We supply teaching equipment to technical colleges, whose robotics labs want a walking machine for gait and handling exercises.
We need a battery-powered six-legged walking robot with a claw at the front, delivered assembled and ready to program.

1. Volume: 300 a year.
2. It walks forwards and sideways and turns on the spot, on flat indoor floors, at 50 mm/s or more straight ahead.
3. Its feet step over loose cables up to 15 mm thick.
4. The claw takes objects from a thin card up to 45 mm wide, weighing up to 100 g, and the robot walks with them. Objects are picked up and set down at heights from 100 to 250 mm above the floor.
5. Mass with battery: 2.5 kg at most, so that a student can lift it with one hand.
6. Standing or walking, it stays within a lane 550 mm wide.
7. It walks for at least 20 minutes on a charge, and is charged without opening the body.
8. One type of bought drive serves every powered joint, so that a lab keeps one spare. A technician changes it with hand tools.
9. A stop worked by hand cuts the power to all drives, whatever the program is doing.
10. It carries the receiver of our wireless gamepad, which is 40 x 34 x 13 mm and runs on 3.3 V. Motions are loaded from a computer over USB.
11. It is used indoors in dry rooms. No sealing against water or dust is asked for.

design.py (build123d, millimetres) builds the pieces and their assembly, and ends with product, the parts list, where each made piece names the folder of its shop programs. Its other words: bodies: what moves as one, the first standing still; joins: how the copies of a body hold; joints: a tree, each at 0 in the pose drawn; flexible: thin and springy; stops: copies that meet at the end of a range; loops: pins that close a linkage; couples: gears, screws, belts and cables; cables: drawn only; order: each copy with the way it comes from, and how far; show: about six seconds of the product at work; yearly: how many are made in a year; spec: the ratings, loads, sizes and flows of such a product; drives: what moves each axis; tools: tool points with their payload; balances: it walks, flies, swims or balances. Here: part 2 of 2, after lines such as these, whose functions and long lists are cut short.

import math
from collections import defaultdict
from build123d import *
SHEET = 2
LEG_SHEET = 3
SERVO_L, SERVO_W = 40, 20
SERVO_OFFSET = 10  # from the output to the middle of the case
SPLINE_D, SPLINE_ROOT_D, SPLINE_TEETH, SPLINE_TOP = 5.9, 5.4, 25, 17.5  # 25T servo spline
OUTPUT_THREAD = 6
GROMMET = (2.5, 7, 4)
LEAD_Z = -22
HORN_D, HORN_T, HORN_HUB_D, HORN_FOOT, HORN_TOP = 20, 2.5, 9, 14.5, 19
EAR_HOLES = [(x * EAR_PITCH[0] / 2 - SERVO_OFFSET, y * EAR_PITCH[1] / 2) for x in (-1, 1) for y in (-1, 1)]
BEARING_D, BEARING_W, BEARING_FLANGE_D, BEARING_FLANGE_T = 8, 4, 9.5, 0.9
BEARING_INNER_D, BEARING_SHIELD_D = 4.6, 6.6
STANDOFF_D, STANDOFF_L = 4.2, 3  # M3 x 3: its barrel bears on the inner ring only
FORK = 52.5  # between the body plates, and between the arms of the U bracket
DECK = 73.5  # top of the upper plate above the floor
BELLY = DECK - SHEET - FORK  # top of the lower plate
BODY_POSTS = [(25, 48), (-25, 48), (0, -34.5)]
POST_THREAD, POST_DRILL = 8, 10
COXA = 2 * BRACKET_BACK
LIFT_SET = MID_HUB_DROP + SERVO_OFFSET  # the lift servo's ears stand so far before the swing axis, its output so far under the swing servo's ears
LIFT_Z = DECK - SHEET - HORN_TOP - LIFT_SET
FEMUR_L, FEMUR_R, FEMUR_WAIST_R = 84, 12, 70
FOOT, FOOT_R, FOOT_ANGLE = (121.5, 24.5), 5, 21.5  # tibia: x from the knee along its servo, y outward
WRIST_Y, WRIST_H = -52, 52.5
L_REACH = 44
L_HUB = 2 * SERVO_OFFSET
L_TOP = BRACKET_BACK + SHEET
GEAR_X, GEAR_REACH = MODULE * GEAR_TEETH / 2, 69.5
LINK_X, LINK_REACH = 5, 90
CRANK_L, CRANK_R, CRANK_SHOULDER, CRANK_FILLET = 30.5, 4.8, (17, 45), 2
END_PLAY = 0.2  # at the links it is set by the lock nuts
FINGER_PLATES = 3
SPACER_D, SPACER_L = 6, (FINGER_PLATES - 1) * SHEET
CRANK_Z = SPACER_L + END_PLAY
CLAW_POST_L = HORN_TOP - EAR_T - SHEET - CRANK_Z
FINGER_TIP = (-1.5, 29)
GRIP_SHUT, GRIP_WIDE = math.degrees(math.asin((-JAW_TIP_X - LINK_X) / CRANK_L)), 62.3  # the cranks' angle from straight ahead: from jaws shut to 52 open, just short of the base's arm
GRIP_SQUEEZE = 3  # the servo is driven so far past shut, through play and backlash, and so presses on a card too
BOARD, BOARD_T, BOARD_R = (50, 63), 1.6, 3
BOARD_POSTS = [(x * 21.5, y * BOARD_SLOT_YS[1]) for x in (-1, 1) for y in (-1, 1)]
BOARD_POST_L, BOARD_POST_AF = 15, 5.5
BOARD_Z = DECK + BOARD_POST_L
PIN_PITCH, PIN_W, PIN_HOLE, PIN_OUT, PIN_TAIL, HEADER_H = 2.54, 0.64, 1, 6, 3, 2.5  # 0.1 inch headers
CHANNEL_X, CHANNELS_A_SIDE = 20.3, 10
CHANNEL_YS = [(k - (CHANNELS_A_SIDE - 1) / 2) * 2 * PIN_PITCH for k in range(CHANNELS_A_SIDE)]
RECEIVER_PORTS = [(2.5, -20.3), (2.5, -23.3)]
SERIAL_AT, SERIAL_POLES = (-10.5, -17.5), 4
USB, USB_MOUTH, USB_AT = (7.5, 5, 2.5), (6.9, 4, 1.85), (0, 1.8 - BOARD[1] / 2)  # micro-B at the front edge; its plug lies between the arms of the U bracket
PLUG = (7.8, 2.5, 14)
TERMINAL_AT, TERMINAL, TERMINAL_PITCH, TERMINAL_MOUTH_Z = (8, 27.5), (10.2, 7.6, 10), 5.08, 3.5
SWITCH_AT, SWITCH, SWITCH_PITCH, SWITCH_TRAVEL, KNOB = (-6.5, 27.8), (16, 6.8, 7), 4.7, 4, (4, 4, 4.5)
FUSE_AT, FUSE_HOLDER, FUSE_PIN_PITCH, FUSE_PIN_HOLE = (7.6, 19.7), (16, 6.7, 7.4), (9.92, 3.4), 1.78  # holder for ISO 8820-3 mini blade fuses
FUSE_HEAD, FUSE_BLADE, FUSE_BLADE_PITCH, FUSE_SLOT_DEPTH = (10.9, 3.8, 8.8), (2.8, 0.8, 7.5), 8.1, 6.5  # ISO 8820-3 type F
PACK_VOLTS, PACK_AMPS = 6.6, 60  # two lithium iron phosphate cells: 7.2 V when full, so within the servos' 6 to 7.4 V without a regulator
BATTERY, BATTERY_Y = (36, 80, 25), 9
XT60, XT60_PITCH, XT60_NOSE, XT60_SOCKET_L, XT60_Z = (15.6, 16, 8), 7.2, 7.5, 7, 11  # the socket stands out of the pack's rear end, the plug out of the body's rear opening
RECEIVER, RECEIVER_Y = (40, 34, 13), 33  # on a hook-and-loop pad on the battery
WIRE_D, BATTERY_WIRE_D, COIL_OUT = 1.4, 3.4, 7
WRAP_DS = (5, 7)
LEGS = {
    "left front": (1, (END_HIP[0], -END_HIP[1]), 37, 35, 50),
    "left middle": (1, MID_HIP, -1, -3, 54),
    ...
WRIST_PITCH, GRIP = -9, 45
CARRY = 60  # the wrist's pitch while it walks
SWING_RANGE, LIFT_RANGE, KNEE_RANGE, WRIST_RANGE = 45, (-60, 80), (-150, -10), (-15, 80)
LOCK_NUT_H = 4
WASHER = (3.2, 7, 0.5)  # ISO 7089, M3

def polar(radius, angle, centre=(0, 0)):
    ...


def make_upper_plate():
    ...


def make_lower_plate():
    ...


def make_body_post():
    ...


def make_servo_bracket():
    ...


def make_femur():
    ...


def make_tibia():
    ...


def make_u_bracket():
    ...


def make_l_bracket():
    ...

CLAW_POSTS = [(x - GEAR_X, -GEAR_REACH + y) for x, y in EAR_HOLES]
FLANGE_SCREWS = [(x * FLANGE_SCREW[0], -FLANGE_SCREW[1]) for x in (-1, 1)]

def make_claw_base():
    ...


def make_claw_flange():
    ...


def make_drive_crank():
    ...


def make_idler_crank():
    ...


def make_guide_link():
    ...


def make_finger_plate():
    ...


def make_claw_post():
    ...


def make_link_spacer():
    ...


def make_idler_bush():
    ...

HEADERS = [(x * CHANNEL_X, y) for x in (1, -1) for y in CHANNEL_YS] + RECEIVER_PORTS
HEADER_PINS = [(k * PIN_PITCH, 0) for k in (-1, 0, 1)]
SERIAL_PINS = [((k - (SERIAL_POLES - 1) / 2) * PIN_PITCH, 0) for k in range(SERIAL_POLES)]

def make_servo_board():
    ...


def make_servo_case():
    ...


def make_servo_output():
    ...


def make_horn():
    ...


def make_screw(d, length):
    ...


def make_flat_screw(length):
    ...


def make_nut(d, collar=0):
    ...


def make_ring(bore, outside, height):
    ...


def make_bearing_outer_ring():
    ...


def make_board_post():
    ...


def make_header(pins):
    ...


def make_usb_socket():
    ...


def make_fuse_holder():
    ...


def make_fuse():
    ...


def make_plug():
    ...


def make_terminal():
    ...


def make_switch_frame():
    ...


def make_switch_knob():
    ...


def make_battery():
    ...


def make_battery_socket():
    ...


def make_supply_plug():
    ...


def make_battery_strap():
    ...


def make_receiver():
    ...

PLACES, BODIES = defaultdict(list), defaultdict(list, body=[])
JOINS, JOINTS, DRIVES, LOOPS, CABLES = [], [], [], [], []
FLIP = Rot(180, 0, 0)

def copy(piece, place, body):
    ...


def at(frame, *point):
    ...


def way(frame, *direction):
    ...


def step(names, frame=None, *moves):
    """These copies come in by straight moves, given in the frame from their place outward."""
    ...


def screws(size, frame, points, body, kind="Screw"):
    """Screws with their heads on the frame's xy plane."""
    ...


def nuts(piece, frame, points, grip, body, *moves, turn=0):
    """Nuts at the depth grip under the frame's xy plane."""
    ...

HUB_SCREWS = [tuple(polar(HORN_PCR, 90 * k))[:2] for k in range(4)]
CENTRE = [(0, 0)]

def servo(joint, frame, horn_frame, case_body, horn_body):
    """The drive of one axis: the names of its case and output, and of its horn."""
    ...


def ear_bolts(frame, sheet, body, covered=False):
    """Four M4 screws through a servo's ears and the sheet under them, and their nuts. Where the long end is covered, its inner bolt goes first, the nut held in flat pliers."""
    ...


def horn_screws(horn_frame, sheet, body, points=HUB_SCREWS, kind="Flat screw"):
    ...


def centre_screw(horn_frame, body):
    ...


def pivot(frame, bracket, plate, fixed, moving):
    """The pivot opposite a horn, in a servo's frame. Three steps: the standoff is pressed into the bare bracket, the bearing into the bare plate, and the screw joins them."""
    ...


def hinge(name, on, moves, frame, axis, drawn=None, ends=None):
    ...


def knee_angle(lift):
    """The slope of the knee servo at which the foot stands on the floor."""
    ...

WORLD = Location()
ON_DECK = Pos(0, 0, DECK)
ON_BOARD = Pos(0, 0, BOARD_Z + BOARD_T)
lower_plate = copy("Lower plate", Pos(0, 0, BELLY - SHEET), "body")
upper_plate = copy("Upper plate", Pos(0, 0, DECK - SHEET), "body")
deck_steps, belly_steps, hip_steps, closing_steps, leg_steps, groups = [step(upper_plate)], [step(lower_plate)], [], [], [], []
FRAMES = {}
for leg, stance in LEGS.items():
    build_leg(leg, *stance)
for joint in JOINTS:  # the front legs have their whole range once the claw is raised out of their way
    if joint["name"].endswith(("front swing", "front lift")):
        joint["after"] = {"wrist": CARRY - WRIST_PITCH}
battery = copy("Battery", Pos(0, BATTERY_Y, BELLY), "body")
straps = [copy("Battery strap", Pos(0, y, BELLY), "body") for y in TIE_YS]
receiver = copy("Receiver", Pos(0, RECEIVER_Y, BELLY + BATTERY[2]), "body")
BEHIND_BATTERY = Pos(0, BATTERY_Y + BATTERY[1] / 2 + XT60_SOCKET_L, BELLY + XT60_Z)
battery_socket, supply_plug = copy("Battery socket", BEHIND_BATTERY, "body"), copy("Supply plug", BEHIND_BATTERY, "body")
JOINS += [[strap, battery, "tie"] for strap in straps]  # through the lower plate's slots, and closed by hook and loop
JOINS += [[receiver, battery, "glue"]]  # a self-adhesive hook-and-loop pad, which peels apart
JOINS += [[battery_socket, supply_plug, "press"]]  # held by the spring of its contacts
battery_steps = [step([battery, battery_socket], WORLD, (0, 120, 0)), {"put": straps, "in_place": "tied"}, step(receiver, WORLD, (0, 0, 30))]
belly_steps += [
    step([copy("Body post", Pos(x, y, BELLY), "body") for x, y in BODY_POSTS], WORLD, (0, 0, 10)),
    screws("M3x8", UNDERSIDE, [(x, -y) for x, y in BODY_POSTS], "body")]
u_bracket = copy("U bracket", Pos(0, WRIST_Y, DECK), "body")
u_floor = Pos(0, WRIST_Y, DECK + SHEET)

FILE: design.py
deck_steps += [
    step("@fork", WORLD, (0, 0, 10)), screws("M3x8", u_floor, HUB_SCREWS, "body"), nuts("Nut M3", u_floor, HUB_SCREWS, 2 * SHEET, "body"),
    step([copy("Board post", Pos(x, y, DECK), "body") for x, y in BOARD_POSTS], WORLD, (0, 0, 10)),
    screws("M3x8", Pos(0, 0, DECK - SHEET) * FLIP, BOARD_POSTS, "body")]
closing_steps.append(screws("M3x8", ON_DECK, BODY_POSTS, "body"))

# Wrist
WRIST = Pos(0, WRIST_Y, DECK + WRIST_H) * Rot(-WRIST_PITCH, 0, 0)
ACROSS = Location(Plane((HORN_TOP - FORK / 2, 0, 0), x_dir=(0, 1, 0), z_dir=(-1, 0, 0)))
wrist_servo, wrist_horn = WRIST * ACROSS, Pos(WRIST.position) * ACROSS
wrist_bracket = wrist_servo * Pos(-SERVO_OFFSET, 0, 0) * Rot(0, 0, 180)
hinge("wrist", "body", "wrist", WRIST, (-1, 0, 0), WRIST_PITCH, WRIST_RANGE)
wrist_unit, wrist_horn_name = servo("wrist", wrist_servo, wrist_horn, "wrist", "body")
l_top, tongue_face = WRIST * Pos(0, -L_HUB, L_TOP), WRIST * Pos(0, -L_REACH - SHEET, 0) * Rot(90, 0, 0)
claw_base = copy("Claw base", WRIST, "wrist")
cradle = copy("Servo bracket", wrist_bracket, "wrist")
standoff, bearing, pivot_screw = pivot(wrist_servo, cradle, u_bracket, "body", "wrist")
wrist_steps = [
    step(cradle), standoff, step(copy("L bracket", WRIST, "wrist"), WRIST, (0, -2, 0), (0, 0, 35)),
    screws("M3x6", l_top, HUB_SCREWS, "wrist", "Flat screw"), nuts("Nut M3", l_top, HUB_SCREWS, 2 * SHEET, "wrist", (0, 0, -28)),
    step(wrist_unit, wrist_bracket, (0, -30, 0)), *ear_bolts(wrist_servo, SHEET, "wrist", covered=True),
    step(wrist_horn_name, wrist_servo, (0, 0, 10)),
    step(claw_base, WRIST, (0, -10, 0)), step(copy("Claw flange", WRIST, "wrist"), WRIST, (0, 0, 20)),
    nuts("Nut M3", tongue_face, HUB_SCREWS[1::2], 2 * SHEET, "wrist", (30, 0, 0)), screws("M3x8", tongue_face, HUB_SCREWS[1::2], "wrist"),
    screws("M3x8", WRIST * Pos(0, 0, SHEET), FLANGE_SCREWS, "wrist"), nuts("Nut M3", WRIST, FLANGE_SCREWS, SHEET, "wrist")]

# Claw: each finger hangs on a crank and a pair of links of the same length, so the jaws stay parallel
grip_servo = WRIST * Pos(-GEAR_X, -GEAR_REACH, CRANK_Z - HORN_TOP)
grip_horn = grip_servo * Rot(0, 0, -90 - GRIP)
grip_unit, grip_horn_name = servo("grip", grip_servo, grip_horn, "wrist", "right crank")
idler_at = [(GEAR_X, -GEAR_REACH)]
wrist_steps += [
    step([copy("Claw post", WRIST * Pos(x, y, -SHEET - CLAW_POST_L), "wrist") for x, y in CLAW_POSTS], WRIST, (0, 0, -10)),
    screws("M3x6", WRIST, CLAW_POSTS, "wrist"),
    step(grip_unit, WRIST, (0, 0, -30)),  # its collar goes into the base's seat, which sets the mesh
    step([copy("Washer M3", grip_servo * FLIP * Pos(*hole), "wrist") for hole in EAR_HOLES], WRIST, (0, 0, -10)),
    screws("M3x8", grip_servo * FLIP * Pos(0, 0, WASHER[2]), EAR_HOLES, "wrist"),
    step(grip_horn_name, WRIST, (0, 0, 10)), centre_screw(grip_horn, "right crank"),
    step(copy("Idler bush", WRIST * Pos(*idler_at[0]), "wrist"), WRIST, (0, 0, 10))]
CRANKS, FINGERS = {}, {}


def build_finger(hand, side):
    crank, finger, links = f"{hand} crank", f"{hand} finger", f"{hand} links"
    swung = Rot(0, 0, side * GRIP - 90)
    crank_frame, link_frame = WRIST * Pos(side * GEAR_X, -GEAR_REACH) * swung, WRIST * Pos(side * LINK_X, -LINK_REACH) * swung
    heel, knuckle = crank_frame * Pos(CRANK_L, 0), link_frame * Pos(CRANK_L, 0)
    turned = FLIP if side > 0 else WORLD
    finger_frame = knuckle * swung.inverse() * (FLIP if side > 0 else Rot(0, 0, 180))
    hinge("grip" if side < 0 else "idler", "wrist", crank, crank_frame, (0, 0, side), GRIP, (GRIP_SHUT - GRIP_SQUEEZE, GRIP_WIDE))
    hinge(f"{finger} pivot", crank, finger, heel, (0, 0, 1))
    hinge(f"{links} pivot", "wrist", links, link_frame, (0, 0, side))
    LOOPS.append({"between": [finger, links], "at": knuckle.position, "axis": way(WRIST, 0, 0, 1)})
    CRANKS[hand] = copy("Drive crank" if side < 0 else "Idler crank", crank_frame * Pos(0, 0, CRANK_Z + SHEET / 2) * turned, crank)
    FINGERS[hand] = [copy("Finger plate", finger_frame * Pos(0, 0, -side * (k - 0.5) * SHEET), finger) for k in range(FINGER_PLATES)]
    tip = knuckle * swung.inverse() * Pos(side * FINGER_TIP[0], -FINGER_TIP[1], SPACER_L)
    groups.append({"group": finger, "steps": [
        step(FINGERS[hand][0]), *[step(plate, WRIST, (0, 0, 10)) for plate in FINGERS[hand][1:]],
        screws("M3x10", tip, CENTRE, finger), nuts("Nut M3", tip, CENTRE, FINGER_PLATES * SHEET, finger)]})
    top, pins = Pos(0, 0, CRANK_Z + SHEET), [(0, 0), (CRANK_L, 0)]
    if side < 0:
        crank_fastening = [horn_screws(grip_horn, SHEET, crank, HUB_SCREWS[::2], "Screw")]
    else:
        on_bush = WRIST * top * Pos(0, 0, END_PLAY)  # the washer clamps the bush and keeps the crank on it
        crank_fastening = [
            step(copy("Washer M3", on_bush * Pos(*idler_at[0]), "wrist"), WRIST, (0, 0, 10)), screws("M3x16", on_bush * Pos(0, 0, WASHER[2]), idler_at, "wrist"),
            nuts("Lock nut M3", WRIST, idler_at, SHEET, "wrist", (0, 0, -10))]
    return [
        step(CRANKS[hand], WRIST, (0, 0, 10)), *crank_fastening,
        step(f"@{finger}", WRIST, (0, -40, 0)),
        screws("M3x14", heel * top, CENTRE, crank), nuts("Lock nut M3", heel, CENTRE, SHEET + END_PLAY, crank, (0, 0, -10), (20, 0, 0)),
        step(copy("Link spacer", link_frame, links), WRIST, (0, 0, 10)),
        step(copy("Guide link", link_frame * Pos(0, 0, CRANK_Z + SHEET / 2), links), WRIST, (0, 0, 10)),
        step(copy("Guide link", link_frame * Pos(0, 0, -1.5 * SHEET - END_PLAY), links), WRIST, (0, 0, -10)),
        screws("M3x16", link_frame * top, pins, links), nuts("Lock nut M3", link_frame, pins, 2 * SHEET + END_PLAY, links, (0, 0, -10))]


wrist_steps += build_finger("right", -1) + build_finger("left", 1)
hanging_steps = [step("@wrist", WORLD, (0, 0, 50)), pivot_screw, horn_screws(wrist_horn, SHEET, "body"), centre_screw(wrist_horn, "body")]

# Board
board = copy("Servo board", Pos(0, 0, BOARD_Z), "body")
headers = [copy("Header", ON_BOARD * Pos(*place), "body") for place in HEADERS]
plugs = [copy("Plug", ON_BOARD * Pos(*place, HEADER_H), "body") for place in HEADERS]
terminal = copy("Terminal", ON_BOARD * Pos(*TERMINAL_AT), "body")
switch = [copy("Switch frame", ON_BOARD * Pos(*SWITCH_AT), "body"), copy("Switch knob", ON_BOARD * Pos(SWITCH_AT[0] + SWITCH_TRAVEL / 2, SWITCH_AT[1]), "switch")]
sockets = [copy(piece, ON_BOARD * Pos(*place), "body") for piece, place in (("Serial header", SERIAL_AT), ("USB socket", USB_AT), ("Fuse holder", FUSE_AT))]
fuse = copy("Fuse", ON_BOARD * Pos(*FUSE_AT, FUSE_HOLDER[2] - FUSE_SLOT_DEPTH + FUSE_BLADE[2]), "body")
JOINS += [[part, board, "solder"] for part in (*headers, *sockets, terminal, switch[0])]
JOINS += [[plug, header, "press"] for plug, header in (*zip(plugs, headers), (fuse, sockets[-1]))]  # held by the spring of their contacts, and pulled off by hand
JOINTS.append({"name": "switch", "type": "slide", "on": "body", "moves": "switch", "at": at(ON_BOARD, *SWITCH_AT, SWITCH[2]), "axis": [1, 0, 0], "range": [-SWITCH_TRAVEL, 0], "holds_by": switch})
groups += [
    {"group": "fork", "steps": [step(u_bracket), bearing]}, {"group": "upper deck", "steps": deck_steps}, {"group": "wrist", "steps": wrist_steps},
    {"group": "board", "steps": [step(board), step([*headers, *sockets, terminal], WORLD, (0, 0, 10)), step(switch, WORLD, (0, 0, 10))]}]
ORDER = [
    *groups, *belly_steps, *hip_steps, *battery_steps, step("@upper deck", WORLD, (0, 0, 30)), *closing_steps, *leg_steps, *hanging_steps,
    step("@board", WORLD, (0, 0, 60)), screws("M3x8", ON_BOARD, BOARD_POSTS, "body"), step([*plugs, fuse], WORLD, (0, 0, 20)), step(supply_plug, WORLD, (0, 30, 0))]

# ---------------------------------------------------------------- wiring
# Servo rail: pack, 6.6 V, 60 A -> keyed XT60, 60 A at peaks -> 14 AWG leads -> terminal J1, 16 A -> 15 A blade fuse F1, pulled out by hand -> shunts -> MOSFET Q1 -> the middle pins of J2 to J21.
#   With 0.04 ohm in cells and path it stands at 6.4 V in walking (5 A, 24 minutes) and at 6 V with six servos stalled (15 A). All twenty stalled take 41 A at 5 V, which the fuse bears for 0.1 s.
#   The controller reads the shunts through U3: over 16 A it halts the gait and lets the body down; over 24 A for 0.05 s it turns the rail off. It starts the legs one by one.
# Stop: the slide switch SW1 turns Q1 off through Q2, whatever the controller does, which cuts all twenty servos.
# Charging: the plug is pulled off at the rear, and the charger's goes into the pack's socket there. The buzzer warns at 6 V.
# Logic rail: 3.3 V, 0.1 A, from U2, which is fed through diodes from SW1 or USB and works down to 3.8 V -> controller U1, buzzer, and the receiver on J22 and J23.
# Host: motions and the servos' trims are loaded over USB on J24, or over the serial header J25.
# Each servo (2.5 A stalled) has its driver and potentiometer inside, and one three-wire lead to its own header, from the front:
#   left row J2 to J11: wrist, then swing, lift and knee of the front, middle and rear leg; right row J12 to J21: grip, then the right legs.
# Leads are 300 long; the knees' have an extension of 150, whose coupling lies in the wrap. Their spare length is left out
WIRE_COLOURS = ("white plastic", "red plastic", "black plastic")  # signal, plus, minus
PLUG_TOP = BOARD_Z + BOARD_T + HEADER_H + PLUG[2]
UP, DOWN, REAR = Vector(0, 0, 1), Vector(0, 0, -1), Vector(0, 1, 0)


def cable(d, finish, stations):
    """stations: (body, point, direction); where the direction is None it follows from the neighbours."""
    through = []
    for k, (body, point, direction) in enumerate(stations):
        before, after = stations[max(k - 1, 0)][1], stations[min(k + 1, len(stations) - 1)][1]
        direction = direction or (point - before).normalized() + (after - point).normalized()
        through.append([body, [round(v, 2) for v in point], [round(v, 3) for v in direction.normalized()]])
    CABLES.append({"d": d, "finish": finish, "through": through})


def lead(stations):
    """Three wires side by side. stations: (body, point, direction, the step from one wire to the next)."""
    for k, finish in enumerate(WIRE_COLOURS, -1):
        cable(WIRE_D, finish, [(body, point + across * k, direction) for body, point, direction, across in stations])


def from_servo(body, frame, turn=1):
    return body, at(frame, SERVO_L / 2 - SERVO_OFFSET + GROMMET[0], 0, LEAD_Z), way(frame, 1, 0, 0), way(frame, 0, turn * WIRE_D, 0)


def to_plug(side, y):
    """From under the board round its edge, where the spare length lies, and over into the plug."""
    station = lambda x, z, direction, across=Vector(0, WIRE_D, 0): ("body", Vector(side * x, y, z), Vector(side * direction[0], 0, direction[1]), across)
    edge = BOARD[0] / 2 + COIL_OUT
    return [
        station(BOARD[0] / 2 - 3, DECK + 6, (1, 0.2)),
        station(edge, BOARD_Z + 8, (0, 1)),
        station((edge + CHANNEL_X) / 2, PLUG_TOP + (edge - CHANNEL_X) / 2, (-1, 0.2)),
        station(CHANNEL_X, PLUG_TOP, (0, -1), Vector(side * PIN_PITCH, 0, 0))]


def wire_leg(leg, side, channels, sag, inside):
    """sag: the knee lead's loop, as outward, backward and up from the hip. inside: where the bundle runs between the plates, as x, y."""
    hip_frame, swing_servo, lift_servo, knee_servo = FRAMES[leg]
    hip, tibia = f"{leg} hip", f"{leg} tibia"
    behind = lambda out, back, z: at(hip_frame, out, side * back, z)
    sideways, outward = way(hip_frame, 0, side * WIRE_D, 0), way(hip_frame, WIRE_D, 0, 0)
    loop = [(tibia, at(knee_servo, 19, 0, LEAD_Z), way(knee_servo, 1, 0, 0)), *[(hip, behind(*point), None) for point in sag]]
    bundle = [(hip, behind(36, 15, -20), way(hip_frame, -1, side * 0.3, 0.2)), (hip, behind(9, 29, -4), None), *[("body", Vector(side * x, y, DECK - 11), None) for x, y in inside]]
    bundle[-1] = (*bundle[-1][:2], (bundle[-1][1] - bundle[-2][1]).normalized())
    cable(WRAP_DS[0], "black plastic", loop + bundle[:1])
    cable(WRAP_DS[1], "black plastic", bundle)
    starts = [
        [from_servo(hip, swing_servo), (hip, behind(7, 19.5, -22), way(hip_frame, 1, side * 0.2, 0), UP * WIRE_D), (hip, behind(23, 21, -19), way(hip_frame, 0.3, side * 0.2, 1), sideways)],
        [from_servo(hip, lift_servo), (hip, behind(29, 3, -47), way(hip_frame, 0, side, 0), outward), (hip, behind(28, 15, -36), way(hip_frame, 0, side * 0.4, 1), outward), (hip, behind(23, 21, -17), way(hip_frame, -0.6, side * 0.3, 1), sideways)],
        [from_servo(tibia, knee_servo), *[(*station, sideways * 0.5) for station in loop]]]
    for k, (start, y) in enumerate(zip(starts, channels)):
        wrapped = [(body, point + UP * (k - 1) * WIRE_D, direction, sideways * 0.7) for body, point, direction in bundle[k < 2:]]
        rising = ("body", Vector(side * 9, y, DECK - 2), Vector(side * 0.5, 0, 1), Vector(0, WIRE_D, 0))
        lead(start + wrapped + [rising] + to_plug(side, y))


BETWEEN_PLATES = {"front": [(44, -42), (22, -31), (6, -30)], "middle": [(42, 27), (20, 22), (4, 18)], "rear": [(14, 74), (11, 56), (9, 42)]}
SAGS = {  # each loop is 120 long or more; the stretched leg needs 110
    "left front": [(107, 2, -22), (57, 6, -25)], "right front": [(109, 16, -17), (57, 12, -23)],
    "left middle": [(90, 4, -29), (61, 3, -37)], "right middle": [(103, -12, -41), (63, 7, -38)],
    "left rear": [(114, 3, -24), (63, 8, -21)], "right rear": [(103, 7, -12), (65, 3, -29)]}
for k, (leg, (side, *_)) in enumerate(LEGS.items()):
    wire_leg(leg, side, CHANNEL_YS[1 + 3 * (k % 3):][:3], SAGS[leg], BETWEEN_PLATES[leg.split()[1]])
ALONG_X = Vector(WIRE_D, 0, 0)
lead([from_servo("wrist", wrist_servo), ("body", Vector(14, -34.5, DECK + 42), DOWN, -ALONG_X), ("body", Vector(11, -34.5, DECK + 17), DOWN, -ALONG_X),
      ("body", Vector(12, -25, DECK + 6), Vector(1, 1, 0), UP * WIRE_D), *to_plug(1, CHANNEL_YS[0])])
lead([from_servo("wrist", grip_servo), ("wrist", at(WRIST, 7, -59, -33), way(WRIST, 0, 1, 0.3), ALONG_X), ("wrist", at(WRIST, 2, -15, -21), way(WRIST, -0.2, 1, 0), ALONG_X),
      ("body", Vector(-13, -42, DECK + 15), None, ALONG_X), ("body", Vector(-14, -25, DECK + 6), Vector(-1, 1, 0), UP * WIRE_D), *to_plug(-1, CHANNEL_YS[0])])
for k, (x, y) in enumerate(RECEIVER_PORTS):  # white, red, black: select, command, data; clock, 3.3 V, ground
    lead([("body", Vector(6 - 12 * k, RECEIVER_Y - RECEIVER[1] / 2 + 2, BELLY + BATTERY[2] + RECEIVER[2] / 2), -REAR, -ALONG_X),
          ("body", Vector(9 - 18 * k, 4, DECK - 20), Vector(0, -1, 0.4), -ALONG_X),
          ("body", Vector(2 - 5 * k, -20, DECK - 2), Vector(0, -0.6, 1), -ALONG_X), ("body", Vector(-8 - 5 * k, -35, BOARD_Z + 1), UP, -ALONG_X),
          ("body", Vector(-10 - 4 * k, -31, PLUG_TOP + 4), Vector(0, 0.4, 1), -ALONG_X), ("body", Vector(-4 - k, y - 3, PLUG_TOP + 14 + 2 * k), Vector(1, 0.5, 0), UP * WIRE_D),
          ("body", Vector(x, y, PLUG_TOP), DOWN, Vector(PIN_PITCH, 0, 0))])
for pole, finish in ((-1, "black silicone"), (1, "red silicone")):
    x, mouth = pole * XT60_PITCH / 2, at(ON_BOARD, TERMINAL_AT[0] + pole * TERMINAL_PITCH / 2, TERMINAL_AT[1] + 1, TERMINAL_MOUTH_Z)
    tail, bow, over = at(BEHIND_BATTERY, x, XT60[1], 0), 3.5 * BATTERY_WIRE_D, DECK - 12  # the bow behind the plug lets it come off
    cable(BATTERY_WIRE_D, finish, [
        ("body", tail, REAR), ("body", tail + (REAR + UP) * bow, UP), ("body", Vector(x, tail.Y + bow, over - bow), UP), ("body", Vector(x, tail.Y, over), -REAR),
        ("body", Vector(x, 33, over), -REAR), ("body", Vector(x - 1, 23, DECK - 2), UP), ("body", Vector(x - 1, 33, DECK + 6), Vector(0, 1, 0.1)),
        ("body", Vector(x + 3, 43, DECK + 13), Vector(0.5, 0, 1)), ("body", mouth + 4 * REAR, -REAR), ("body", mouth, -REAR)])

TRIPODS = (("left front", "right middle", "left rear"), ("right front", "left middle", "right rear"))
DRAWING_IN = (("right rear",), ("left rear", "right front"), ("left front", "right middle"), ("left middle",))  # in this order the standing legs bear least
WALK_RISE = 55  # of the body: the knees then lie under the claw's way, and the hips 60 above the floor
WALK_REACH, MID_WALK_REACH = 73, 68  # from the lift axis; a middle foot stands alone on its side, so it walks further in
STRIDE, STEP_H = 28, 20
FOOT_SET, SHIN = LIFT_SET - LEG_SHEET / 2, math.hypot(*FOOT)  # the tibia lies so far before the swing axis; from knee to foot


def stance_place(leg):
    """Where the foot stands before it is drawn in: outward and forward from the swing axis."""
    _, _, swing, _, lift = LEGS[leg]
    out = polar(FEMUR_L, lift) + Vector(FOOT).rotate(Axis.Z, knee_angle(lift))
    return Vector(COXA + out.X, FOOT_SET).rotate(Axis.Z, swing)


def walking_place(leg):
    reach = MID_WALK_REACH if leg.endswith("middle") else WALK_REACH
    return Vector(COXA + reach, FOOT_SET).rotate(Axis.Z, LEGS[leg][3])


def foot_to(leg, foot, raised):
    """The turns of a leg's three axes that bring its foot to that place under the risen body, so high above the floor."""
    _, _, swing, _, lift = LEGS[leg]
    out, up = math.sqrt(foot.length**2 - FOOT_SET**2) - COXA, FOOT_R + raised - LIFT_Z - WALK_RISE
    span = math.hypot(out, up)
    corner = lambda a, b, opposite: math.degrees(math.acos((a**2 + b**2 - opposite**2) / (2 * a * b)))
    return {
        f"{leg} swing": round(math.degrees(math.atan2(foot.Y, foot.X) - math.atan2(FOOT_SET, out + COXA)) - swing, 1),
        f"{leg} lift": round(math.degrees(math.atan2(up, out)) + corner(FEMUR_L, span, SHIN) - lift, 1),
        f"{leg} knee": round(corner(FEMUR_L, SHIN, span) - 180 - math.degrees(math.atan2(FOOT[1], FOOT[0])) - knee_angle(lift) + lift, 1)}


def feet(legs, ahead=0, raised=0, place=walking_place):
    return {axis: turn for leg in legs for axis, turn in foot_to(leg, place(leg) + Vector(0, ahead), raised).items()}


def draw_in(legs):
    """These feet rise from the wide stance, come in to where they walk, and come down."""
    return [
        {"move": feet(legs, 0, STEP_H, stance_place), "seconds": 0.1},
        {"move": feet(legs, 0, STEP_H), "seconds": 0.25},
        {"move": feet(legs), "seconds": 0.1}]


def tripod_step(swinging, standing, start):
    """Three feet rise from so far ahead, swing forward while the others push, and come down."""
    return [
        {"move": feet(swinging, start, STEP_H), "seconds": 0.1},
        {"move": feet(swinging, STRIDE / 2, STEP_H) | feet(standing, -STRIDE / 2), "seconds": 0.3},
        {"move": feet(swinging, STRIDE / 2), "seconds": 0.1}]


SHOW = [
    {"move": {"grip": GRIP_WIDE - GRIP - 1}, "seconds": 0.2},
    {"move": {"grip": round(GRIP_SHUT - GRIP + 1)}, "seconds": 0.4},
    {"move": {"wrist": CARRY - WRIST_PITCH}, "seconds": 0.5},
    {"move": feet(LEGS, place=stance_place), "seconds": 0.5},
    *[move for legs in DRAWING_IN for move in draw_in(legs)],
    *[move for k in range(4) for move in tripod_step(TRIPODS[k % 2], TRIPODS[1 - k % 2], -STRIDE / 2 if k else 0)],
    {"move": {"wrist": WRIST_RANGE[0] + 1 - WRIST_PITCH}, "seconds": 0.6},
    {"move": {"grip": 0}, "seconds": 0.3}]

if __name__ == "__main__":
    def copies(piece, shape):
        return [place * shape for place in PLACES[piece]]

    assembly = Compound(children=[
        *copies("Lower plate", make_lower_plate()),  # Lower plate
        *copies("Upper plate", make_upper_plate()),  # Upper plate
        *copies("Body post", make_body_post()),  # Body post
        *copies("Servo bracket", make_servo_bracket()),  # Servo bracket
        *copies("Femur", make_femur()),  # Femur
        *copies("Tibia", make_tibia()),  # Tibia
        *copies("U bracket", make_u_bracket()),  # U bracket
        *copies("L bracket", make_l_bracket()),  # L bracket
        *copies("Claw base", make_claw_base()),  # Claw base
        *copies("Claw flange", make_claw_flange()),  # Claw flange
        *copies("Drive crank", make_drive_crank()),  # Drive crank
        *copies("Idler crank", make_idler_crank()),  # Idler crank
        *copies("Guide link", make_guide_link()),  # Guide link
        *copies("Finger plate", make_finger_plate()),  # Finger plate
        *copies("Claw post", make_claw_post()),  # Claw post
        *copies("Link spacer", make_link_spacer()),  # Link spacer
        *copies("Idler bush", make_idler_bush()),  # Idler bush
        *copies("Servo board", make_servo_board()),  # Servo board
        *copies("Servo case", make_servo_case()),  # Servo case
        *copies("Servo output", make_servo_output()),  # Servo output
        *copies("Horn", make_horn()),  # Horn
        *copies("Bearing outer ring", make_bearing_outer_ring()),  # Bearing outer ring
        *copies("Bearing inner ring", make_ring(3, BEARING_INNER_D, BEARING_W)),  # Bearing inner ring
        *copies("Standoff", make_ring(3, STANDOFF_D, STANDOFF_L)),  # Standoff
        *copies("Board post", make_board_post()),  # Board post
        *copies("Header", make_header(HEADER_PINS)),  # Header
        *copies("Serial header", make_header(SERIAL_PINS)),  # Serial header
        *copies("USB socket", make_usb_socket()),  # USB socket
        *copies("Fuse holder", make_fuse_holder()),  # Fuse holder
        *copies("Fuse", make_fuse()),  # Fuse
        *copies("Plug", make_plug()),  # Plug
        *copies("Terminal", make_terminal()),  # Terminal
        *copies("Switch frame", make_switch_frame()),  # Switch frame
        *copies("Switch knob", make_switch_knob()),  # Switch knob
        *copies("Battery", make_battery()),  # Battery
        *copies("Battery socket", make_battery_socket()),  # Battery socket
        *copies("Supply plug", make_supply_plug()),  # Supply plug
        *copies("Battery strap", make_battery_strap()),  # Battery strap
        *copies("Receiver", make_receiver()),  # Receiver
        *copies("Flat screw M3x5", make_flat_screw(5)),  # Flat screw M3x5
        *copies("Flat screw M3x6", make_flat_screw(6)),  # Flat screw M3x6
        *copies("Screw M3x5", make_screw(3, 5)),  # Screw M3x5
        *copies("Screw M3x6", make_screw(3, 6)),  # Screw M3x6
        *copies("Screw M3x8", make_screw(3, 8)),  # Screw M3x8
        *copies("Screw M3x10", make_screw(3, 10)),  # Screw M3x10
        *copies("Screw M3x14", make_screw(3, 14)),  # Screw M3x14
        *copies("Screw M3x16", make_screw(3, 16)),  # Screw M3x16
        *copies("Screw M4x8", make_screw(4, 8)),  # Screw M4x8
        *copies("Screw M4x10", make_screw(4, 10)),  # Screw M4x10
        *copies("Nut M3", make_nut(3)),  # Nut M3
        *copies("Washer M3", make_ring(*WASHER)),  # Washer M3
        *copies("Lock nut M3", make_nut(3, collar=LOCK_NUT_H)),  # Lock nut M3
        *copies("Nut M4", make_nut(4)),  # Nut M4
    ])


def made(folder, material, finish, **more):
    return {"folder": folder, "material": material, "finish": finish, **more}


def m3(start, end, male=False):
    return {"male": male, "d": 3, "pitch": 0.5, "from": start, "to": end}


ALUMINIUM, HARD_ALUMINIUM, BRASS = "aluminium 5052-H32", "aluminium 7075-T6", "brass C360"
BLACK, BRIGHT = "black anodised", "aluminium"
SERVO = "hobby servo LD-1501MG, standard 60 g, digital, metal gears, 180 deg, 6 to 7.4 V, 1.67 N m"
BEARING = "flanged ball bearing F693ZZ, 3 x 8 x 4"
PACK = "LiFePO4 battery pack 2S, 6.6 V 2 Ah, 30C, 60 A, with balancing protection board, thermistor and built-in XT60 socket"
SLIDE_SWITCH = "slide switch SPDT, 16 x 6.8, 4 mm travel, 2 A"

product = {
    "name": "Six-legged walking robot with claw",
    "yearly": 300,
    "pieces": {
        **{name: made(name.lower().replace(" ", "_"), ALUMINIUM, BLACK) for name in ("Lower plate", "Upper plate", "Servo bracket", "Femur", "Tibia", "U bracket", "L bracket")},
        **{name: made(name.lower().replace(" ", "_"), ALUMINIUM, BRIGHT) for name in ("Claw base", "Claw flange", "Guide link", "Finger plate")},
        **{name: made(name.lower().replace(" ", "_"), HARD_ALUMINIUM, BRIGHT) for name in ("Drive crank", "Idler crank")},
        "Body post": made("body_post", BRASS, "brass", threads=[m3([0, 0, 0], [0, 0, POST_THREAD]), m3([0, 0, FORK], [0, 0, FORK - POST_THREAD])]),
        "Claw post": made("claw_post", "aluminium 6061-T6", BRIGHT, threads=[m3([0, 0, 0], [0, 0, CLAW_POST_L])]),
        "Link spacer": made("link_spacer", BRASS, "nickel"),
        "Idler bush": made("idler_bush", BRASS, "brass"),
        "Servo board": made("servo_board", "FR4", "black plastic"),
        "Servo case": {"bought": SERVO, "material": "PA6-GF30", "finish": "black plastic", "grams": 58.8},

        "Servo output": {"bought": SERVO, "material": "brass", "finish": "brass", "grams": 1.2, "threads": [m3([0, 0, SPLINE_TOP], [0, 0, SPLINE_TOP - OUTPUT_THREAD])]},
        "Horn": {"bought": "servo disc horn 25T, 20 mm, four M3 on 14", "material": "aluminium 6061-T6", "finish": BRIGHT, "grams": 2.1, "threads": [m3([x, y, HORN_TOP], [x, y, HORN_TOP - HORN_T]) for x, y in HUB_SCREWS]},
        "Bearing outer ring": {"bought": BEARING, "material": "bearing steel 100Cr6", "finish": "steel", "grams": 0.7},
        "Bearing inner ring": {"bought": BEARING, "material": "bearing steel 100Cr6", "finish": "steel", "grams": 0.25},
        "Standoff": {"bought": "STANDOFF M3x3", "finish": "zinc steel"},
        "Board post": {"bought": "hexagon standoff M3 x 15, female-female, 5.5 across flats, nylon", "material": "PA6", "finish": "white plastic", "grams": 0.35, "threads": [m3([0, 0, 0], [0, 0, BOARD_POST_L / 2]), m3([0, 0, BOARD_POST_L], [0, 0, BOARD_POST_L / 2])]},
        "Header": {"bought": "pin header 1x3, 2.54 mm pitch, straight, 3 A", "material": "brass pins in PBT", "finish": "black plastic", "grams": 0.18},
        "Serial header": {"bought": "pin header 1x4, 2.54 mm pitch, straight, 3 A", "material": "brass pins in PBT", "finish": "white plastic", "grams": 0.24},
        "USB socket": {"bought": "USB socket micro-B, for boards", "material": "brass contacts in a steel shell", "finish": "nickel", "grams": 0.3},
        "Fuse holder": {"bought": "holder for mini blade fuse, pcb, Keystone 3568, 30 A", "material": "brass clips in PA66", "finish": "black plastic", "grams": 1.3},
        "Fuse": {"bought": "mini blade fuse, ISO 8820-3 type F, 15 A, 32 V", "material": "zinc blades in PA66", "finish": "blue plastic", "grams": 0.6},
        "Plug": {"bought": "servo plug JR, 3 poles, 2.54 mm pitch, 3 A", "material": "PA6", "finish": "black plastic", "grams": 0.4},
        "Terminal": {"bought": "terminal block KF301, 2 poles, pcb 5.08 mm, 14 AWG, 16 A", "material": "brass clamps in PA66", "finish": "#1878d0 plastic", "grams": 1.8},
        "Switch frame": {"bought": SLIDE_SWITCH, "material": "steel", "finish": "nickel", "grams": 1.6},
        "Switch knob": {"bought": SLIDE_SWITCH, "material": "POM", "finish": "black plastic", "grams": 0.2},
        "Battery": {"bought": PACK, "material": "cells in PVC sleeve", "finish": "black plastic", "grams": 135},
        "Battery socket": {"bought": PACK, "material": "brass contacts in PA66", "finish": "black plastic", "grams": 3.3},
        "Supply plug": {"bought": "battery connector XT60-M, 2 poles, 30 A, 60 A peak", "material": "brass contacts in PA66", "finish": "black plastic", "grams": 3.4},
        "Battery strap": {"bought": "hook-and-loop strap 10 x 180", "material": "fabric", "finish": "black fabric", "grams": 1, "flexible": True},
        "Receiver": {"bought": "gamepad receiver 2.4 GHz, PS2 type, 3.3 V", "material": "ABS", "finish": "black plastic", "grams": 12},
        **{piece: {"bought": f"ISO7045 {piece.split()[1]}", "finish": "nickel"} for piece in PLACES if piece.startswith("Screw")},
        **{f"Flat screw M3x{length}": {
            "bought": f"wafer head screw M3x{length}, cross recess, head 5.6 x 1, steel", "material": "steel", "finish": "nickel", "grams": grams,
            "threads": [m3([0, 0, 0], [0, 0, -length], male=True)]} for length, grams in ((5, 0.4), (6, 0.45))},
        "Nut M3": {"bought": "ISO4032 M3", "finish": "nickel"},
        "Washer M3": {"bought": "ISO7089 M3", "finish": "nickel"},
        "Lock nut M3": {"bought": "ISO10511 M3", "finish": "nickel"},
        "Nut M4": {"bought": "ISO4032 M4", "finish": "nickel"},
    },
    "bodies": BODIES,
    "joins": JOINS,
    "joints": JOINTS,
    "loops": LOOPS,
    "couples": [{"follows": "idler", "drive": "grip", "ratio": 1, "between": [CRANKS["left"], CRANKS["right"]]}],
    "stops": [{"joint": "switch", "at": end, "between": switch[::-1]} for end in (-SWITCH_TRAVEL, 0)],
    "drives": DRIVES,
    "tools": [{"on": FINGERS["right"][1], "at": at(WRIST, 0, -LINK_REACH - CRANK_L * math.cos(math.radians(GRIP)) - FINGER_TIP[1], SHEET / 2), "payload_kg": 0.1}],
    "balances": True,  # it stands only while its servos are powered
    "cables": CABLES,
    "order": ORDER,
    "show": SHOW,
    "spec": {"grams": 2200, "volts": PACK_VOLTS},
}
